**Background**

Costume shops and adult gift shops sell handcuffs as a party and play article. Their customers want a set that looks and clicks like the real thing, weighs well in the hand and can always be opened at once. We need a pair of novelty handcuffs joined by a chain, with two keys in a skull-and-crossbones theme. They are not for police or security use.

**Goals**

- Go round a wrist of 180 mm at the first click, and close to 175 mm or less inside, so that a hand can't slip out.
- Adjust in steps of 2.5 mm or less.
- Click shut with a push of 15 N or less.
- Open with either key, and also without a key, with a thumb force of 8 N or less.
- Survive being slammed shut with no wrist inside, without jamming.
- Let each cuff turn freely on the chain.
- Leave 45 to 55 mm from cuff to cuff with the chain taut.

**Constraints**

- 100,000 sets a year.
- Ex-works cost: 4 euros a set, keys included.
- Mass: 300 g or less, with keys.
- Cuff thickness: 12 mm or less.
- Strength: no lasting bend at 300 N on the chain from any direction, or at 300 N pulling the middle of a closed cuff sideways off the wrist.
- A key twisted with 0.5 N·m must not break.
- Indoor use, against sweaty skin. No sharp edges where skin touches.
- A dark metallic look for the cuffs and a bright one for the keys.

We make small metal and plastic goods. We and our regular suppliers do pressing, injection moulding, turning and milling, die casting, wire and spring forming, welding, painting, plating and hand assembly, and buy fasteners from stock.

# The design

## What 300 N does to a cuff

Each cuff is a lock case with a fixed arm, and a bow that swings about a pivot at the arm's end. Teeth on the bow's tail run at 68 mm from the pivot.

A 300 N sideways pull at the middle of the bow acts 25 mm from the pivot at the first click and 41 mm at the last.

- Teeth, worst at the last click: 300 × 41 / 68 = 181 N.
- Pivot, worst at the first click: 300 − 300 × 25 / 68 = 190 N.

The chain can also pull 300 N straight or across the case's end. These two cases size the metal.

## Two arms, and a bow that passes between them

A bow with an end stop would take every empty slam on that stop. Instead the bow runs right through between two arms and comes round again. The race in the case has a radius of 70 mm and the tooth tips 68.5 mm, so the tail clears the walls by 1.5 mm.

Two arms also carry the pivot load. Each is 8.8 × 3.5 mm. With 95 N on each, 60 mm from the case, the stress is 95 × 60 / 45.2 mm³ = 126 MPa. A single arm of that section would see 252 MPa, and zinc alloy yields at about 220.

| Choice | Taken | Weighed against it | Why that loses |
|---|---|---|---|
| Case | Cast zinc | Pressed steel | Bosses, post, rib and swivel seat become separate riveted pieces, against the 4 euro aim; with all its castings as solid steel, the set would weigh about 310 g |
| | | Moulded nylon | Yields near 70 MPa; the arms need 126 |
| Bow | Swings through two arms | End stop, one arm | Slams on the stop; 252 MPa in the arm |
| Keyless release | Pawl's own tail | Separate slider | One more piece and its guide, for the same motion |
| Chain | Three rings | Two rings | 38 mm from cuff to cuff, well short of 45 |

Three layers of 3.5 mm (plate, channel, plate) make a cuff 10.5 mm thick.

## Teeth that hold under load and still let go

The bow has 18 teeth and the pawl three, which gives 18 + 3 − 1 = 20 locked positions. The pitch is 1.8°, or 2.15 mm at the tips. Teeth are 1.3 mm deep and overlap by 1.05 mm.

Tumbling rounds their edges by 0.2 mm, which takes 0.17 mm off each flank at the tip. That leaves a flat bearing 1.05 − 2 × 0.17 = 0.71 mm high and 3.25 − 2 × 0.2 = 2.85 mm wide. If one tooth took the whole 181 N, it would bear 181 / (0.71 × 2.85) = 89 MPa, against 220.

The steep flanks lean 9° from the radius. The push still passes 0.6 to 2 mm to the locking side of the pawl's post, so load draws the pawl in. Without the lean, it would pass about 3 mm from the post, and the lifting pawl would have to push the bow further shut.

Flexing arms could let the tail drop away from the pawl. A rib on the back plate therefore runs in a groove in the bow from the first click on, with about 0.2 mm of play to each side.

The bow is 3.25 mm thick in a 3.5 mm channel. The pivot boss is as high as the channel, so its screw clamps the arms and leaves the bow free. That 0.25 mm of play lets the open bow's nose stray 2.2 mm. Ramps 1.5 mm deep in both plates and bevels of 1.1 mm on the nose bring it back in.

## Two ways to open

The teeth clear after about 7° of pawl lift.

**Thumb.** The pawl's tail ends in a nub that stands about 2 mm out of a slot in the case's edge. The spring acts 7.5 mm from the post and the nub 22.8 mm. The spring gives 9 N fitted and about 11 N with the teeth clear, so the thumb needs 3 to 4 N plus friction.

**Key.** The bit turns 27° under a lobe of the pawl and lifts it about 10°. Under a 0.5 N·m twist, a stop at the bit's tip would put 77 N × 4 mm / 0.863 mm³ = 357 MPa into its root. A short heel, 2.4 mm thick, meets the stops first.

## A chain that can't wind up

Each cuff holds a swivel: a head behind the end wall, a neck through it, a collar outside and an eye. The seat is split between the plates, so the swivel drops in and needs no fastener. A pad thickens the wall to 2 mm, and the collar bears on it when the chain pulls sideways.

The rings are oval, 18.5 × 13 mm outside, in 2.6 mm wire. At 20 mm long they would leave 55.7 mm between the cuffs' pads, past the 55 allowed.

## Pieces and processes

At 100,000 sets, dies pay for themselves. The two cuffs are identical, so one design of each casting serves both.

| Piece | Per set | Material | Process | What it asks of the shape |
|---|---|---|---|---|
| Back plate | 2 | Zinc alloy | Die cast, tumbled, drilled and tapped, polished, blackened copper | Draft both ways from the channel floor; cored keyway and lock room |
| Front plate | 2 | Zinc alloy | Die cast, tumbled, polished, blackened copper | Parting at the inner face; keyhole and countersinks cast in |
| Bow | 2 | Zinc alloy | As the front plate | Teeth, eye and groove along the pull |
| Pawl | 2 | Zinc alloy | Die cast, tumbled, blackened copper | One outline; spring spigot on the parting plane |
| Spring | 2 | Stainless spring steel | Coiled | Closed ends |
| Swivel | 2 | Zinc alloy | Die cast; plated with the chain | Parted in the plane of the eye |
| Ring | 3 | C10C steel wire | Bent, butt-welded, plated as a chain | Two radii; weld mid-side |
| Key | 2 | Zinc alloy | Die cast, tumbled, copper, nickel and chrome | Relief without undercut; a slide for the hollow tip |

Cuffs and chain share one finish: copper plate, blackened and lacquered. It takes on zinc and steel alike, and keeps nickel off sweaty skin, where black nickel would put it.

The cuffs' castings are tumbled until every edge that the dies leave sharp is rounded 0.2 mm.

The eight screws are bought: ISO 7046 M2.5 × 8, cross recess, in black zinc, with a locking patch. They have 4.5 mm of thread in the zinc.

## Putting it together

1. Bend the rings shut through each other and the swivel eyes, weld, and plate the chain.
2. Lay the back plates open side up.
3. Push each spring onto its pawl, squeeze it, and drop both in.
4. Set the bows on their bosses, with the groove over the rib.
5. Lay the swivels in their seats.
6. Fit the front plates and drive four screws in each.
7. Try every click, both nubs and both keys.

## Check against the brief

- **Wrist range:** met. Inside perimeter is about 200 mm at the first click and 160 mm at the last, against 180 to go round and 175 to close to.
- **Steps:** met, 2.15 mm against 2.5.
- **Closing push:** to be tested; estimated at 9 to 13 N.
- **Opening without a key:** to be tested for friction; 3 to 4 N before it.
- **Either key:** met; both keys and both locks are the same, and a key lifts the pawl about 10° where 7° clears the teeth.
- **Empty slam:** to be tested; the bow passes through, so no end stop takes the blow.
- **Free turning:** to be tested on plated chains. The swivels have 0.3 mm of play across and 0.15 mm along, before plating takes its share.
- **Cuff to cuff:** met, for 45 to 55 mm. It is 51.2 mm between the pads, and 54.2 mm between the case ends.
- **Cost:** not costed; dies, castings, finishes and assembly have to be priced against the 4 euros before release. Cast-in bosses and posts, identical cuffs and the pawl's own thumb nub serve it.
- **Mass:** met, 265 g against 300.
- **Thickness:** met, 10.5 mm against 12.
- **300 N:** to be tested, with little margin. I estimate 195 MPa in the bow and 211 MPa in a swivel pulled sideways, against 220, and 310 MPa at the rings' ends, against 400. If one stays bent, the bow's 6.5 mm width, the eye's 3 mm wire or the rings' 2.6 mm must grow. A chain pull square to the plates pries them apart at the swivel; plates and screws still have to be worked out for it.
- **Key twist:** to be tested. The heel meets the stop up to 3.3 mm from the axis, so its root sees 152 N × 0.8 mm / 2.9 mm³ = 42 MPa.
- **Edges:** to be tested on skin. Outer plate edges are rounded 0.6 mm and the bow's 0.3 mm. Edges facing the channel, and those of the bow's nose, teeth and groove and of the thumb's nub, get their 0.2 mm from tumbling.
- **Look:** met by the chrome keys; to be checked on the cuffs, on samples in blackened copper.

Other weak spots:

- There is no double lock, so a worn cuff can be pushed tighter. The wrist then loads the teeth and draws the pawl in, so the 8 N thumb release must be tried on a tight cuff too. Each 10 N on the teeth adds up to 10 × 2 / 22.8 = 0.9 N at the thumb, before friction; if the total passes 8 N, the nub needs a longer lever.
- The chain's rating rests on the ring welds, which must be proved on the first chains.
- The rim of the key's hollow tip is only 0.5 mm wide.
- The blackened copper's wear against sweat has to be tried; where the lacquer and the black wear through, bare copper shows. A nickel release test before sale has to confirm that the finish is free of it.
- The tumbling time has to be set on the first castings. With less than 0.2 mm an edge can scratch; with more, the teeth lose bearing.

The model that follows doesn't draw the 0.2 mm that tumbling takes off the edges. I won't release the cuffs until their edges have been tried on skin and their finish against sweat: both can hurt a wearer.

design.py (build123d, millimetres) builds the pieces and their assembly, and ends with product, the parts list, where each made piece names the folder of its shop programs. Its other words: bodies: what moves as one, the first standing still; joints: a tree, each at 0 in the pose drawn; after: joints that move first; holds_by: the pair that keeps a setting, or hand, or load; lifted: off the floor for this move; stops: copies that meet at the end of a range; followers: pushed along until they touch; springs: their two ends; order: each copy with the way it comes from, and how far; show: about six seconds of the product at work; slack: loose by nature, but captive; along: threaded on before the wire is fixed; beside: lies by the product; yearly: how many are made in a year; spec: the ratings, loads, sizes and flows of such a product.

FILE: design.py
"""Novelty handcuffs: two die-cast zinc ratchet cuffs with thumb releases, a swivel chain of three oval rings, and two skull keys."""
from math import cos, radians, sin, tan

from build123d import *


# A cuff's origin is the bow's pivot, on the back face; +y points to the chain.
PLATE, CHANNEL = 3.5, 3.5
SEAM = PLATE + CHANNEL
STACK = SEAM + PLATE
MID = STACK / 2
SIDE_PLAY = 0.25  # lets the open bow's nose wander 2.2 to each side
BLADE = CHANNEL - SIDE_PLAY  # thickness of bow and pawl
PLATE_EDGE, BOW_EDGE = 0.6, 0.3
DRAFT, FIT_DRAFT, CORE_DRAFT = 2, 1, 3
PLAY = 0.3  # in running fits, before plating

# Outline of both plates
ARM_R, ARM_W, ARM_LEAN, ARM_SWEEP = 35.8, 8.8, 3, 131
CASE_TOP, CASE_W, CASE_H, CASE_TAPER, CROWN = 93, 29.5, 32, 5, 1.5
THROAT_R, BLEND_R, TOP_CORNER, LIP_CORNER = 62, 25, 2, 1.5
SHOULDER_Y = CASE_TOP - CROWN
LIP = Vector(-CASE_W / 2 - CASE_H * tan(radians(CASE_TAPER)), SHOULDER_Y - CASE_H)

# Screws ISO 7046 M2.5 x 8, in countersinks to ISO 15065
SCREW_D, SCREW_L, SCREW_PITCH, HEAD_D, SINK_D, CLEAR_D = 2.5, 8, 0.45, 4.7, 5.5, 2.9
HEAD_H, HEAD_RIM = (SINK_D - SCREW_D) / 2, (SINK_D - HEAD_D) / 2
CROSS_L, CROSS_W, CROSS_DEPTH, CROSS_SLOPE = 2.9, 0.6, 1.5, 60
LEFT_SCREW, TOP_SCREW, RIGHT_SCREW = (-12.5, 73.5), (0, 87.5), (16, 71.5)
SCREWS = [(0, 0), LEFT_SCREW, TOP_SCREW, RIGHT_SCREW]
DRILL_D, DRILL_DEPTH, TAP_DEPTH = SCREW_D - SCREW_PITCH, 5.9, 5.2  # blind

# Lock case
KEYHOLE, KEYHOLE_D, KEYWAY_L, KEYWAY_W = (11, 76.5), 6.5, 7.5, 2.7
RACE_R = 70  # the walls end on this arc, so that the bow swings through
LEDGE_Y, ROOF_Y = 79.5, 89  # ends of the release slot in the case's edge
WALL, LEDGE_X, WALL_END, WALL_CORNER, ROOT_R = 2, 7.7, 21.5, 0.4, 0.3
BOSS_D = 2 * SCREW_D
POST_D, POST_SINK = 3.6, 1.2  # the pawl's post reaches into the front plate
KEY_POST_D, KEY_POST_H, KEY_POST_TAPER = 2.8, 1.2, 30  # centres the key's hollow tip
LEDGE = [(8.9, 80.7), (10.5, 81.8), (15.8, LEDGE_Y)]  # its crest, and the slope that the pawl rests on
KEY_BORE, KEY_TURN = 5.4, 27  # the ledge bears the key, and stops it where the pawl can still turn it back
KEY_LEAD_D, KEY_LEAD_H = 7, 1.2  # a funnel from the keyhole into the bore
RAMP_L, RAMP_H, RAMP_FROM, RAMP_TO = 3, 1.5, 1.2, 8  # a lead-in for the bow inside each plate, up from the lip
GUIDE_R, GUIDE_W, GUIDE_H, GUIDE_FROM, GUIDE_TO = 64.5, 1.5, 1.1, -10, 14  # a rib that holds the bow up to the pawl

# Bow; places along its tail are degrees about the pivot
BOW_R, BOW_W, BOW_CENTRE = 36, 6.5, Vector(0, 32.5)
BOW_EYE_R = 4.2
GROOVE_W, GROOVE_DEPTH, MOUTH = 1.9, 1.2, 4  # for the guide rib, in the back face
TIP_R = BOW_CENTRE.Y + BOW_R
NOSE_FROM, NOSE_TO, NOSE_W, NOSE_CORNER = 5, 17.5, 1.6, 0.6
NOSE_BEVEL, NOSE_SLOPE = 1.1, 22  # on each face; with the ramps it finds the channel from 2.6 aside
TEETH, TOOTH_H = 18, 1.3
PITCH, FIRST_TOOTH, TOOTH_LAND, TOOTH_LEAN = 1.8, 15, 0.2, 0.18
RIGHT_SHUT = 1.5  # how far each bow is pushed in
LEFT_SHUT = RIGHT_SHUT + 5 * PITCH

# Thumb release: the end of the pawl's tail, which stands out of the slot
NUB_AT, NUB_R, NUB_DROOP = (16.2, 81.2), 1.7, 22

# Pawl and spring
PAWL_AT, HUB_R, PAWL_LIFT = Vector(-6.6, 71.8), 3.2, 13
PAWL_TEETH, ROOT_GAP, BACKLASH = 3, 0.25, 0.2
PAWL_FRONT = RIGHT_SHUT + FIRST_TOOTH - 6 * PITCH - BACKLASH  # behind the right bow's seventh tooth
JAW_X, JAW_Y, GULLET_X, LOBE_X, LOBE_Y, PAWL_CORNER = 7.3, 70.7, 3, 8.3, 78.2, 1
TAIL_Y, TAIL_W, TAIL_ROOT_R, BACK_X, BACK_Y = 82.9, 3.1, 2, 4.7, 83.1
SPRING_LEVER, SPRING_ANGLE, POCKET_W, POCKET_L = 7.5, 150, 3.6, 3
SPRING_D, SPRING_WIRE, SPRING_COILS, SPRING_FREE, SPRING_FITTED = 3.1, 0.5, 12, 15, 11.5
SPIGOT_D, SPIGOT_L = 1.8, 2.5
SPRING_SEAT = Location(PAWL_AT, SPRING_ANGLE) * Pos(0, -SPRING_LEVER)  # +x runs along the spring

# Swivel and chain
EYE_Y, EYE_R, EYE_WIRE = 98, 3.5, 3
PAD_Y, PAD_W, PAD_H, PAD_SLOPE, PAD_EDGE = 94.5, 17.5, 8.6, 45, 1  # thickens the end wall round the swivel
NECK_D, STUD_D, STUD_Y, STUD_T, STUD_CORNER = 5.3, 8, 90.3, 2, 0.4  # neck and head in the case
COLLAR_T = 1.2  # bears on the pad when the chain pulls sideways
RING_L, RING_WIRE, RING_END_R, RING_SIDE = 18.5, 2.6, 4.2, 60  # an oval of four arcs; each side sweeps RING_SIDE degrees
RING_END_X = (RING_L - RING_WIRE) / 2 - RING_END_R
RING_SIDE_R = RING_END_R + RING_END_X / sin(radians(RING_SIDE / 2))
RING_WELD = Vector(0, RING_END_X / tan(radians(RING_SIDE / 2)) - RING_SIDE_R)  # mid-side, where a pull stresses the wire half as much
RING_BENDS = 2 * [(RING_SIDE_R, RING_SIDE / 2), (RING_END_R, 180 - RING_SIDE), (RING_SIDE_R, RING_SIDE / 2)]

# Key: tip at the origin, skull toward +y, bit toward +x; heights are from its middle plane
BARREL_D, BARREL_L, TIP_CHAMFER = 5, 31, 0.3
BIT_REACH, BIT_L, BIT_T, KEY_CORNER = 7, 2.3, 1.5, 0.5
HEEL_REACH, HEEL_L, HEEL_T = 3.8, 3, KEYWAY_W - PLAY  # the bit's root takes a hard twist against the stops
BROW_Y, BROW = 42, (3.8, 8, 2.2)  # height, radius of the dome, radius of the edge
FACE_Y, FACE = 37.5, (3.3, 7, 2.2)
PIP_Y, PIP = 47.6, (1.2, 3, 0.9)
CHEEK_X, CHEEK_Y, CHEEK_R = 3.7, 36.2, 2.3
CHIN_Y, CHIN_W, CHIN_L, CHIN_H, CHIN_EDGE = 32.2, 8.6, 5.6, 2.8, 1.2
GRIN_TEETH, GRIN_PITCH, GRIN_GROOVE = 6, 1.1, 0.35
SOCKET_AT, SOCKET_TILT, SOCKET_R, SOCKET_RIM = (2.9, 40, 2.8), (13, 19), 2.2, 0.5
SOCKET_PIT = (0.3, 2.2, 3)  # a cone: small radius, large radius, length
NOSTRIL_Y, NOSTRIL_W, NOSTRIL_L, NOSTRIL_DEPTH, NOSTRIL_DRAFT = 36.3, 3.5, 4.5, 1.8, 10
BONES_Y, BONE_CLEFT = 35.5, 1.5
BONES = [(28, 10.3, 3, 2, 0.9, 3), (-30, 11.5, 2.4, 1.4, 1.3, 10)]  # angle, reach, thickness, knuckle radius and offset, flare

CUFFS = [Location((-67, -55.7), -27.3), Location((54.9, -54.7), 24)]
EYES = [cuff * Location((0, EYE_Y, MID), (0, turn, 0)) for cuff, turn in zip(CUFFS, (22, 16))]
RINGS = [Location((-14.53, 33.51, 5.54), (-43, -14, -3)), Location((-2.99, 35.19, 6.7), (-89, -9, 9)),
         Location((7.65, 35.98, 6.63), (51, -1, -12))]
KEY_TILT = 2
KEYS = [Location((x, y, BARREL_D / 2), heading) * Rot(KEY_TILT, flip, 0)
        for x, y, heading, flip in ((-69, 21.5, -9, 0), (71.5, 35, 22, 180))]

FLOOR, INSIDE, FRONT = (Plane.XY.offset(z) for z in (PLATE, SEAM, STACK))


def polar(radius, angle):
    """The point at this angle from +y, clockwise: the way a bow closes."""
    return Vector(0, radius).rotate(Axis.Z, -angle)


def nearest(sketch, *points):
    return [sketch.vertices().sort_by_distance(Vector(point))[0] for point in points]


def drafted(sketch, z, height, angle):
    """The sketch, extruded up or down from level z, with draft on every side."""
    with BuildPart() as prism:
        extrude(Pos(0, 0, z) * sketch, height, dir=(0, 0, 1))
        draft(prism.faces().filter_by(Plane.XY, reverse=True), Plane((0, 0, z), z_dir=(0, 0, height)), angle)
    return prism.part


def sawtooth(front, count, tip_r):
    """Corners of ratchet teeth, from the front one's ramp back to the last one's steep flank."""
    tooth = [(TOOTH_H, PITCH - TOOTH_LAND), (0, TOOTH_LEAN + TOOTH_LAND), (0, TOOTH_LEAN), (TOOTH_H, 0)]
    return [polar(tip_r - down, front - i * PITCH + ahead) for i in range(count) for down, ahead in tooth]


def plate_outline():
    centre, left, right = polar(ARM_R, -ARM_LEAN), (-CASE_W / 2, SHOULDER_Y), (CASE_W / 2, SHOULDER_Y)
    with BuildSketch() as outline:
        with BuildLine():
            outer = CenterArc(centre, ARM_R + ARM_W / 2, ARM_LEAN - 90, ARM_SWEEP)
            inner = CenterArc(centre, ARM_R - ARM_W / 2, ARM_LEAN - 90, ARM_SWEEP)
            waist = Axis(outer @ 1, outer % 1).intersect(Axis(right, polar(1, -CASE_TAPER)))
            TangentArc(outer @ 0, inner @ 0, tangent=-(outer % 0))
            Polyline(outer @ 1, waist, right)
            ThreePointArc(right, (0, CASE_TOP), left)
            Line(left, LIP)
            RadiusArc(LIP, inner @ 1, THROAT_R)
        make_face()
        fillet(nearest(outline, waist, inner @ 1), BLEND_R)
        fillet(nearest(outline, left, right), TOP_CORNER)
        fillet(nearest(outline, LIP), LIP_CORNER)
    return outline.sketch


def lock_room():
    """What is open between the plates: the bow's race, the lock, the spring's pocket, the key's sweep and the release slot."""
    mouth, end, side = SPRING_FITTED - POCKET_L, SPRING_FITTED, POCKET_W / 2
    pocket = [(SPRING_SEAT * Pos(x, y)).position for x, y in ((mouth, -side), (end, -side), (end, side), (mouth, side))]
    with BuildSketch() as room:
        Circle(RACE_R)
        Polygon((LEDGE_X, 0), (LEDGE_X, KEYHOLE[1]), *LEDGE, (WALL_END, LEDGE_Y), (WALL_END, 0),
                (CASE_W, 0), (CASE_W, ROOF_Y), (pocket[0].X, ROOF_Y), *pocket, LEFT_SCREW, LIP + (WALL, 0), align=None)
        with Locations(LEFT_SCREW, TOP_SCREW, RIGHT_SCREW):
            Circle(BOSS_D / 2, mode=Mode.SUBTRACT)
        with Locations(KEYHOLE):
            Circle(KEY_BORE / 2)
            for turn in (0, KEY_TURN / 2, KEY_TURN):
                Rectangle(KEYWAY_L, KEYWAY_W, rotation=-turn, align=(Align.MAX, Align.CENTER))
        for step in (-1, 2, -1):  # rounds every corner
            offset(amount=step * WALL_CORNER)
    return room.sketch


def pad(z, height, rounded=True):
    """The part of the swivel's pad that lies above or below level z."""
    with BuildPart() as boss:
        with BuildSketch(mode=Mode.PRIVATE) as outline, Locations((0, SHOULDER_Y)):
            Trapezoid(PAD_W, PAD_Y - SHOULDER_Y, PAD_SLOPE, align=(Align.CENTER, Align.MIN))
            fillet(outline.vertices().group_by(Axis.Y)[-1], TOP_CORNER)
        add(drafted(outline.sketch, z, height, FIT_DRAFT))
        if rounded:
            rim = boss.faces().filter_by(Plane.XY).sort_by(SortBy.AREA)[0]
            fillet(rim.edges().sort_by(Axis.Y)[1:], PAD_EDGE)
    return boss.part


def spool(play=0):
    """Half section through the swivel's head, neck and collar, or through the room that they turn in."""
    with BuildSketch() as profile:
        for start, end in ((STUD_Y - play, STUD_Y + STUD_T + play / 2), (PAD_Y, PAD_Y + COLLAR_T)):
            with Locations((0, (start + end) / 2)):
                Trapezoid(end - start, (STUD_D + play) / 2, 90 - DRAFT, rotation=-90, align=(Align.CENTER, Align.MIN))
        with Locations((0, STUD_Y + COLLAR_T / 2)):
            Rectangle((NECK_D + play) / 2, PAD_Y - STUD_Y, align=Align.MIN)
        fillet(profile.vertices() - profile.vertices().group_by(Axis.X)[0], STUD_CORNER)
    return profile.sketch


def swivel_seat(side):
    """Room for the swivel above its axis (1), or below it and straight up to the seam (-1)."""
    with BuildSketch() as room:
        add(spool(PLAY))
        mirror(about=Plane.YZ)
    with BuildPart() as seat:
        revolve(spool(PLAY), Axis((0, 0, 0), (0, -side, 0)), 180)
        if side < 0:
            add(drafted(room.sketch, 0, CHANNEL / 2, -FIT_DRAFT))
    return Pos(0, 0, MID) * seat.part


def ramp(side):
    """The bow's lead-in, in the front plate (1) or the back plate (-1)."""
    with BuildPart() as wedge:
        for depth, reach, end in ((0, RAMP_L, RAMP_TO), (RAMP_H, 0, RAMP_TO - PLAY)):
            start = RAMP_FROM + depth
            with BuildSketch(Location(LIP, -CASE_TAPER) * Pos(-RAMP_L, start, MID + side * (CHANNEL / 2 + depth))):
                Rectangle(RAMP_L + reach, end - start, align=Align.MIN)
        loft(ruled=True)
    return wedge.part


def keyhole():
    with BuildSketch() as outline, Locations(KEYHOLE):
        Circle(KEYHOLE_D / 2)
        Rectangle(KEYWAY_L, KEYWAY_W, align=(Align.MAX, Align.CENTER))
    return drafted(outline.sketch, STACK, -PLATE, -DRAFT)


def make_back_plate():
    """Carries the lock. Its pivot boss is higher than the bow is thick, so the screw neither clamps the bow nor turns with it."""
    with BuildPart() as plate:
        add(drafted(plate_outline(), PLATE, CHANNEL, DRAFT))
        with BuildPart(mode=Mode.SUBTRACT) as room:
            add(drafted(lock_room(), PLATE, CHANNEL, -DRAFT))
            fillet(room.edges().group_by(Axis.Z)[0], ROOT_R)
        add(drafted(plate_outline(), PLATE, -PLATE, DRAFT))
        fillet(plate.edges().group_by(Axis.Z)[0], PLATE_EDGE)
        for at, d, height, taper in (((0, 0), BOSS_D, CHANNEL, FIT_DRAFT), (PAWL_AT, POST_D, CHANNEL + POST_SINK, FIT_DRAFT),
                                     (KEYHOLE, KEY_POST_D, KEY_POST_H, KEY_POST_TAPER)):
            with BuildSketch(FLOOR), Locations(at):
                Circle(d / 2)
            extrude(amount=height, taper=taper)
        with BuildSketch(FLOOR):
            SlotArc(Edge.make_circle(GUIDE_R, start_angle=90 - GUIDE_TO, end_angle=90 - GUIDE_FROM), GUIDE_W)
        extrude(amount=GUIDE_H, taper=DRAFT)
        fillet(plate.faces().filter_by(Plane.XY).sort_by(Axis.Z)[1].inner_wires().edges(), ROOT_R)
        add([pad(PLATE, CHANNEL, rounded=False), pad(PLATE, (CHANNEL - PAD_H) / 2)])
        add([swivel_seat(-1), ramp(-1)], mode=Mode.SUBTRACT)
        with Locations(INSIDE), Locations(KEYHOLE):
            Cone(KEY_BORE / 2, KEY_LEAD_D / 2, KEY_LEAD_H, align=(Align.CENTER, Align.CENTER, Align.MAX), mode=Mode.SUBTRACT)
        with Locations(INSIDE), Locations(*SCREWS):
            CounterBoreHole(DRILL_D / 2, SCREW_D / 2, TAP_DEPTH, DRILL_DEPTH)
    return plate.part


def make_front_plate():
    with BuildPart() as plate:
        add(drafted(plate_outline(), SEAM, PLATE, DRAFT))
        fillet(plate.edges().group_by(Axis.Z)[-1], PLATE_EDGE)
        add(pad(SEAM, (PAD_H - CHANNEL) / 2))
        add([keyhole(), swivel_seat(1), ramp(1)], mode=Mode.SUBTRACT)
        with Locations(FRONT), Locations(*SCREWS):
            CounterSinkHole(CLEAR_D / 2, SINK_D / 2, counter_sink_angle=90)
        with BuildSketch(INSIDE), Locations(PAWL_AT):
            Circle((POST_D + PLAY) / 2)
        extrude(amount=POST_SINK + PLAY, taper=CORE_DRAFT, mode=Mode.SUBTRACT)
    return plate.part


def make_bow():
    """A half ring with a toothed tail that is concentric with the pivot. Under a pull it stands as an arch between pivot and guide rib."""
    root_r, teeth, last = TIP_R - TOOTH_H, sawtooth(FIRST_TOOTH, TEETH, TIP_R), FIRST_TOOTH - (TEETH - 1) * PITCH
    with BuildPart() as bow:
        with BuildSketch(mode=Mode.PRIVATE) as outline:
            with BuildLine():
                outer = CenterArc(BOW_CENTRE, BOW_R, 90, 180)
                inner = CenterArc(BOW_CENTRE, BOW_R - BOW_W, 90, 180)
                back = CenterArc((0, 0), TIP_R, 90, -NOSE_TO)
                belly = CenterArc((0, 0), TIP_R - BOW_W, 90, -NOSE_FROM)
                nose = TangentArc(belly @ 1, polar(root_r - NOSE_W, NOSE_TO), tangent=belly % 1)
                Line(nose @ 1, back @ 1)
                Line(inner @ 1, outer @ 1)
            make_face()
            Circle(root_r, mode=Mode.INTERSECT)
            Circle(BOW_EYE_R)
            fillet(outline.vertices().sort_by(Axis.X)[:3], BOW_W)
            fillet(outline.vertices().sort_by(Axis.X)[-2:], NOSE_CORNER)
            Circle((BOSS_D + PLAY) / 2, mode=Mode.SUBTRACT)
        add(drafted(outline.sketch, 0, BLADE / 2, DRAFT))
        fillet(bow.edges().group_by(Axis.Z)[-1], BOW_EDGE)
        with BuildSketch(mode=Mode.PRIVATE) as rack:
            Polygon(*teeth, teeth[-1] - (0, BOW_W / 2), teeth[0] - (0, TOOTH_H), align=None)
        add(drafted(rack.sketch, 0, BLADE / 2, FIT_DRAFT))
        with Locations(Rot(0, 0, -NOSE_TO) * Location((0, root_r, BLADE / 2 - NOSE_BEVEL), (0, NOSE_SLOPE, 0))):
            Box(2 * BOW_W, 2 * BOW_W, BLADE, align=(Align.CENTER, Align.CENTER, Align.MIN), mode=Mode.SUBTRACT)
        mirror(about=Plane.XY)
        with BuildSketch(mode=Mode.PRIVATE) as groove:  # a wide mouth at each end leads the rib in
            Circle(GUIDE_R + GROOVE_W / 2)
            Circle(GUIDE_R - GROOVE_W / 2, mode=Mode.SUBTRACT)
            Polygon(polar(GUIDE_R, NOSE_FROM), polar(root_r - BOW_W, NOSE_FROM + MOUTH), polar(GUIDE_R, NOSE_TO + MOUTH), align=None)
            Polygon(polar(GUIDE_R, last), polar(TIP_R, last), polar(GUIDE_R, last - 2 * MOUTH), align=None)
        add(drafted(groove.sketch, -BLADE / 2, GROOVE_DEPTH, DRAFT), mode=Mode.SUBTRACT)
    return bow.part


def make_pawl():
    """A pull on the bow draws its teeth in. The key's bit lifts it by the lobe; a thumb, by the nub."""
    teeth, slant = sawtooth(PAWL_FRONT, PAWL_TEETH + 1, TIP_R + ROOT_GAP)[2:-2], 180 - SPRING_ANGLE
    front = [(JAW_X, JAW_Y), (GULLET_X, JAW_Y + PAWL_CORNER), (GULLET_X, LOBE_Y), (LOBE_X, LOBE_Y), (LOBE_X, TAIL_Y)]
    back = [(LOBE_X, TAIL_Y + TAIL_W), (BACK_X, BACK_Y)]
    with BuildPart() as pawl:
        with BuildSketch(mode=Mode.PRIVATE) as outline:
            with BuildLine():
                hub = CenterArc(PAWL_AT, HUB_R, SPRING_ANGLE, 270 - SPRING_ANGLE)
                nub = CenterArc(NUB_AT, NUB_R, -90 - NUB_DROOP, 180)
                shoulder = hub @ 0 + polar((BACK_Y - (hub @ 0).Y) / cos(radians(slant)), slant)
                Polyline(hub @ 1, *reversed(teeth), *front, nub @ 0)
                Polyline(nub @ 1, *back, shoulder, hub @ 0)
            make_face()
            fillet(nearest(outline, *front[:-1], *back, shoulder), PAWL_CORNER)
            fillet(nearest(outline, front[-1]), TAIL_ROOT_R)
            with Locations(SPRING_SEAT):
                Rectangle(SPRING_FITTED, POCKET_W, align=(Align.MIN, Align.CENTER), mode=Mode.SUBTRACT)
            with Locations(PAWL_AT):
                Circle((POST_D + PLAY) / 2, mode=Mode.SUBTRACT)
        add(drafted(Pos(-PAWL_AT) * outline.sketch, 0, BLADE / 2, FIT_DRAFT))
        mirror(about=Plane.XY)
        with Locations(Pos(-PAWL_AT) * SPRING_SEAT):  # a spigot keeps the spring on
            Cylinder(SPIGOT_D / 2, 2 * SPIGOT_L, rotation=(0, 90, 0))
    return pawl.part


def make_spring():
    with BuildPart() as spring:
        with BuildSketch():
            Circle(SPRING_D / 2)
            Circle(SPRING_D / 2 - SPRING_WIRE, mode=Mode.SUBTRACT)
        extrude(amount=SPRING_FITTED)
    return spring.part


def make_swivel():
    """An eye on a spool; the head behind the case's end wall takes the chain's pull."""
    with BuildPart() as swivel:
        Torus(EYE_R, EYE_WIRE / 2, rotation=(0, 0, -90))
        split(bisect_by=Plane.ZX.offset(PAD_Y + COLLAR_T / 4 - EYE_Y))
        revolve(Pos(0, -EYE_Y) * spool(), Axis.Y)
    return swivel.part


def make_ring():
    """Cold-drawn wire, butt-welded once it is linked"""
    with BuildPart() as ring:
        with BuildLine():
            at, heading = RING_WELD, (1, 0)
            for radius, angle in RING_BENDS:
                arc = JernArc(at, heading, radius, angle)
                at, heading = arc @ 1, arc % 1
        with BuildSketch(Plane(RING_WELD, z_dir=(1, 0, 0))):
            Circle(RING_WIRE / 2)
        sweep()
    return ring.part

def make_screw():
    with BuildPart() as screw:
        with BuildSketch(Plane.XZ):
            Polygon((0, 0), (0, -SCREW_L), (SCREW_D / 2, -SCREW_L), (SCREW_D / 2, -HEAD_H), (HEAD_D / 2, -HEAD_RIM),
                    (HEAD_D / 2, 0), align=None)
        revolve()
        with BuildSketch(Plane.XZ, Plane.YZ):
            Trapezoid(CROSS_L, CROSS_DEPTH, CROSS_SLOPE, rotation=180, align=(Align.CENTER, Align.MIN))
        extrude(amount=CROSS_W / 2, both=True, mode=Mode.SUBTRACT)
    return screw.part


def pebble(height, dome, edge):
    """A round body with a dome on each side."""
    with BuildPart() as body:
        with BuildSketch(Plane.XZ) as profile:
            for side, mode in ((1, Mode.ADD), (-1, Mode.INTERSECT)):
                with Locations((0, side * (dome - height))):
                    Circle(dome, mode=mode)
            fillet(profile.vertices(), edge)
            split(bisect_by=Plane.YZ)
        revolve()
    return body.part

def bone_end(reach, thick, knuckle, spread, flare):
    with BuildPart() as bone:
        with BuildSketch() as outline:
            Rectangle(reach, thick, align=(Align.MIN, Align.CENTER))
            with Locations((reach, spread), (reach, -spread)):
                Circle(knuckle)
            fillet(nearest(outline, (reach - knuckle, thick / 2), (reach - knuckle, -thick / 2)), flare)
            fillet(nearest(outline, (reach + knuckle / 2, 0)), BONE_CLEFT)
        extrude(amount=thick / 2, both=True)
        fillet(bone.edges().filter_by(Plane.XY) - bone.edges().group_by(Axis.X)[0], 0.45 * thick)
    return bone.part


def socket_rim(socket):
    """A mound with a tilted top; its sides run down into the skull along the die's pull."""
    with BuildPart() as rim:
        with BuildSketch(), Locations((socket.position.X, socket.position.Y)):
            Circle(SOCKET_R)
        extrude(amount=2 * socket.position.Z, taper=CORE_DRAFT)
        split(bisect_by=Plane(socket).offset(SOCKET_RIM), keep=Keep.BOTTOM)
        fillet(rim.faces().sort_by(Axis.Z)[-1].edges(), SOCKET_RIM)
    return rim.part


def make_key():
    """The skull has a second face on its underside"""
    (x, y, z), (nod, roll) = SOCKET_AT, SOCKET_TILT
    sockets = [Location((side * x, y, z), (nod, side * roll, 0)) for side in (1, -1)]
    both_sides = [Rot(0, 0, 0), Rot(0, 180, 0)]
    with BuildPart() as key:
        with BuildSketch(), Locations((0, CHIN_Y)):  # jaw and teeth
            SlotOverall(CHIN_W, CHIN_L)
        extrude(amount=CHIN_H, both=True)
        fillet(key.edges().filter_by(Plane.XY), CHIN_EDGE)
        with Locations(*both_sides), Locations((0, CHIN_Y, CHIN_H)):
            Box(CHIN_W, GRIN_GROOVE, GRIN_GROOVE, rotation=(45, 0, 0), mode=Mode.SUBTRACT)
            with GridLocations(GRIN_PITCH, 0, GRIN_TEETH - 1, 1):
                Box(GRIN_GROOVE, CHIN_L, GRIN_GROOVE, rotation=(0, 45, 0), mode=Mode.SUBTRACT)
        with BuildSketch(Plane.XZ):  # barrel and bit
            Circle(BARREL_D / 2)
        extrude(amount=-BARREL_L)
        chamfer(key.edges().sort_by(Axis.Y)[0], TIP_CHAMFER)
        for reach, length, thick in ((BIT_REACH, BIT_L, BIT_T), (HEEL_REACH, HEEL_L, HEEL_T)):
            with BuildSketch(Plane.XZ):
                RectangleRounded(reach, thick, KEY_CORNER, align=(Align.MIN, Align.CENTER))
            extrude(amount=-length)
        with BuildSketch():  # hollow for the key post
            Trapezoid((KEY_POST_D + 2 * PLAY) / 2, KEY_POST_H + PLAY, 90, 90 - KEY_POST_TAPER, align=Align.MIN)
        revolve(axis=Axis.Y, mode=Mode.SUBTRACT)
        for along, sizes in ((BROW_Y, BROW), (FACE_Y, FACE), (PIP_Y, PIP)):
            with Locations((0, along)):
                add(pebble(*sizes))
        with Locations(*both_sides):
            with Locations((CHEEK_X, CHEEK_Y)):
                Sphere(CHEEK_R, rotation=(90, 0, 0))
            for angle, *sizes in BONES:
                with Locations(Location((0, BONES_Y), angle)):
                    add(bone_end(*sizes))
            add([socket_rim(socket) for socket in sockets])
            with Locations(*sockets):
                Cone(*SOCKET_PIT, mode=Mode.SUBTRACT)
            with BuildSketch(mode=Mode.PRIVATE) as nostril, Locations((0, NOSTRIL_Y)):
                Triangle(a=NOSTRIL_W, b=NOSTRIL_L, c=NOSTRIL_L)
                fillet(nostril.vertices(), KEY_CORNER)
            add(drafted(nostril.sketch, BROW[0], -NOSTRIL_DEPTH, NOSTRIL_DRAFT), mode=Mode.SUBTRACT)
    return key.part


if __name__ == "__main__":
    back, front, bow, pawl, spring = make_back_plate(), make_front_plate(), make_bow(), make_pawl(), make_spring()
    swivel, ring, screw, key = make_swivel(), make_ring(), make_screw(), make_key()
    assembly = Compound(children=[
        *[cuff * back for cuff in CUFFS],  # Back plate
        *[cuff * front for cuff in CUFFS],  # Front plate
        CUFFS[0] * Location((0, 0, MID), -LEFT_SHUT) * bow,  # Bow-1
        CUFFS[1] * Location((0, 0, MID), -RIGHT_SHUT) * bow,  # Bow-2
        *[cuff * Pos(PAWL_AT.X, PAWL_AT.Y, MID) * pawl for cuff in CUFFS],  # Pawl
        *[cuff * SPRING_SEAT * Location((0, 0, MID), (0, 90, 0)) * spring for cuff in CUFFS],  # Spring
        *[place * swivel for place in EYES],  # Swivel
        *[place * ring for place in RINGS],  # Ring
        *[cuff * Pos(x, y, STACK) * screw for cuff in CUFFS for x, y in SCREWS],  # Screw
        *[place * key for place in KEYS],  # Key
    ])


def point(cuff, x, y):
    """A point in the middle of a cuff's channel."""
    return (cuff * Pos(x, y, MID)).position


def copies(name, first=1, last=2):
    return [f"{name}-{n}" for n in range(first, last + 1)]


UP, DOWN = [0, 0, 1], [0, 0, -1]
BLACK_COPPER = "#77777a blackened copper"  # lacquered; no nickel against the skin
BLACK_ZINC = "#77777a black zinc"
RATING = 300  # newtons, on the chain and on a closed bow
SIDES = [("left", 1, CUFFS[0]), ("right", 2, CUFFS[1])]
CHAIN = ["left swivel", "ring 1", "ring 2", "ring 3", "right swivel"]
LINKS = [EYES[0], *(ring * Pos(RING_END_X, 0) for ring in RINGS[:2]), EYES[1]]  # the bends that their neighbours slide round
STRAIGHT = {"link 1.turn": 55, "link 4.turn": 70}

product = {
    "name": "Handcuffs with skull keys",
    "yearly": 100000,
    "pieces": {
        "Back plate": {"folder": "back_plate", "material": "zinc", "finish": BLACK_COPPER},
        "Front plate": {"folder": "front_plate", "material": "zinc", "finish": BLACK_COPPER},
        "Bow": {"folder": "bow", "material": "zinc", "finish": BLACK_COPPER},
        "Pawl": {"folder": "pawl", "material": "zinc", "finish": BLACK_COPPER},
        "Spring": {"folder": "spring", "material": "stainless spring steel 301", "finish": "stainless steel"},
        "Swivel": {"folder": "swivel", "material": "zinc", "finish": BLACK_COPPER},
        "Ring": {"folder": "ring", "material": "cold-heading steel C10C", "finish": BLACK_COPPER},
        "Key": {"folder": "key", "material": "zinc", "finish": "chrome"},
        "Screw": {"bought": "ISO7046 M2.5x8 countersunk screw, cross recess, with thread-locking patch",
                  "material": "steel", "finish": BLACK_ZINC,
                  "threads": [{"male": True, "d": SCREW_D, "pitch": SCREW_PITCH, "from": [0, 0, -HEAD_H], "to": [0, 0, -SCREW_L]}]},
    },
    "bodies": {
        "left cuff": ["Back plate-1", "Front plate-1", "Spring-1", *copies("Screw", 1, 4)],
        "right cuff": ["Back plate-2", "Front plate-2", "Spring-2", *copies("Screw", 5, 8)],
        **{f"{side} {name.lower()}": [f"{name}-{n}"] for side, n, _ in SIDES for name in ("Bow", "Pawl", "Swivel")},
        **{f"ring {n}": [f"Ring-{n}"] for n in (1, 2, 3)},
    },
    "joints": [
        {"name": "left swivel", "type": "hinge", "on": "left cuff", "moves": "left swivel", "at": point(CUFFS[0], 0, CASE_TOP),
         "axis": CUFFS[0].y_axis.direction, "lifted": True, "after": STRAIGHT},
        *[{"name": f"link {i + 1}", "type": "ball", "on": CHAIN[i], "moves": CHAIN[i + 1], "at": link.position,
           "axis": link.z_axis.direction, "slack": True} for i, link in enumerate(LINKS)],
        {"name": "right swivel", "type": "hinge", "on": "right swivel", "moves": "right cuff", "at": point(CUFFS[1], 0, CASE_TOP),
         "axis": CUFFS[1].y_axis.direction, "lifted": True, "after": STRAIGHT},
        *[{"name": f"{side} pawl", "type": "hinge", "on": f"{side} cuff", "moves": f"{side} pawl",
           "at": point(cuff, PAWL_AT.X, PAWL_AT.Y), "axis": UP, "range": [0, PAWL_LIFT]} for side, _, cuff in SIDES],
        # A bow turns all round one way only, and comes back only while its pawl is lifted; a hinge without a range
        *[{"name": f"{side} bow", "type": "hinge", "on": f"{side} cuff", "moves": f"{side} bow",
           "at": point(cuff, 0, 0), "axis": DOWN, "holds_by": [f"Pawl-{n}", f"Bow-{n}"]} for side, n, cuff in SIDES],
    ],
    "followers": [{"joint": f"{side} pawl", "between": [f"Pawl-{n}", f"Bow-{n}"], "toward": -1} for side, n, _ in SIDES],
    "stops": [{"joint": f"{side} pawl", "at": end, "between": [f"Pawl-{n}", f"Back plate-{n}"]}
              for side, n, _ in SIDES for end in (0, PAWL_LIFT)],
    "springs": [{"copy": f"Spring-{n}", "from": [f"{side} pawl", point(cuff * SPRING_SEAT, 0, 0)],
                 "to": [f"{side} cuff", point(cuff * SPRING_SEAT, SPRING_FITTED, 0)]} for side, n, cuff in SIDES],
    "order": [
        {"put": copies("Back plate")},
        *[{"group": f"{side} catch", "steps": [{"put": [f"Pawl-{n}"]},
                                               {"put": [f"Spring-{n}"], "from": (cuff * SPRING_SEAT).x_axis.direction, "travel": 10}]}
          for side, n, cuff in SIDES],
        *[{"put": put, "from": UP, "travel": 15} for put in (["@left catch"], ["@right catch"], copies("Bow"))],
        {"group": "chain", "steps": [{"put": ["Ring-2"]}, {"put": ["Ring-1"], "along": "Ring-2"}, {"put": ["Ring-3"], "along": "Ring-2"},
                                     {"put": ["Swivel-1"], "along": "Ring-1"}, {"put": ["Swivel-2"], "along": "Ring-3"}]},
        *[{"put": put, "from": UP, "travel": 20} for put in (["@chain"], copies("Front plate"), copies("Screw", 1, 8), copies("Key"))],
    ],
    "show": [{"move": {joint: angle}, "seconds": seconds, "steady": clicking} for joint, angle, seconds, clicking in (
        ("right pawl", 10, 0.4, False), ("right bow", -80, 1, False), ("right pawl", 0, 0.2, False),
        ("right bow", -25, 0.5, False), ("right bow", 0, 0.9, True), ("left bow", 20, 0.6, True),
        ("left bow", 280, 1.2, False), ("left bow", 335, 0.5, False), ("left bow", 360, 0.9, True))],
    "beside": copies("Key"),
    "spec": {
        "grams": 265,
        # A thumb slides the nub along its slot, which lifts the pawl
        "work": [{"drive": "left pawl", "by": "finger", "out": "left pawl", "travel": PAWL_LIFT}],
        "loads": [{"on": "Swivel-1", "newtons": RATING, "way": CUFFS[0].y_axis.direction, "at": point(CUFFS[0], 0, EYE_Y + EYE_R)},
                  {"on": "Swivel-2", "newtons": RATING, "way": -EYES[1].x_axis.direction, "at": (EYES[1] * Pos(-EYE_R, 0)).position},
                  {"on": "Ring-2", "newtons": RATING, "way": [1, 0, 0]},
                  {"on": "Bow-1", "newtons": RATING, "way": -CUFFS[0].x_axis.direction,
                   "at": point(CUFFS[0] * Rot(0, 0, -LEFT_SHUT), BOW_W - BOW_R, BOW_CENTRE.Y)}],
    },
}
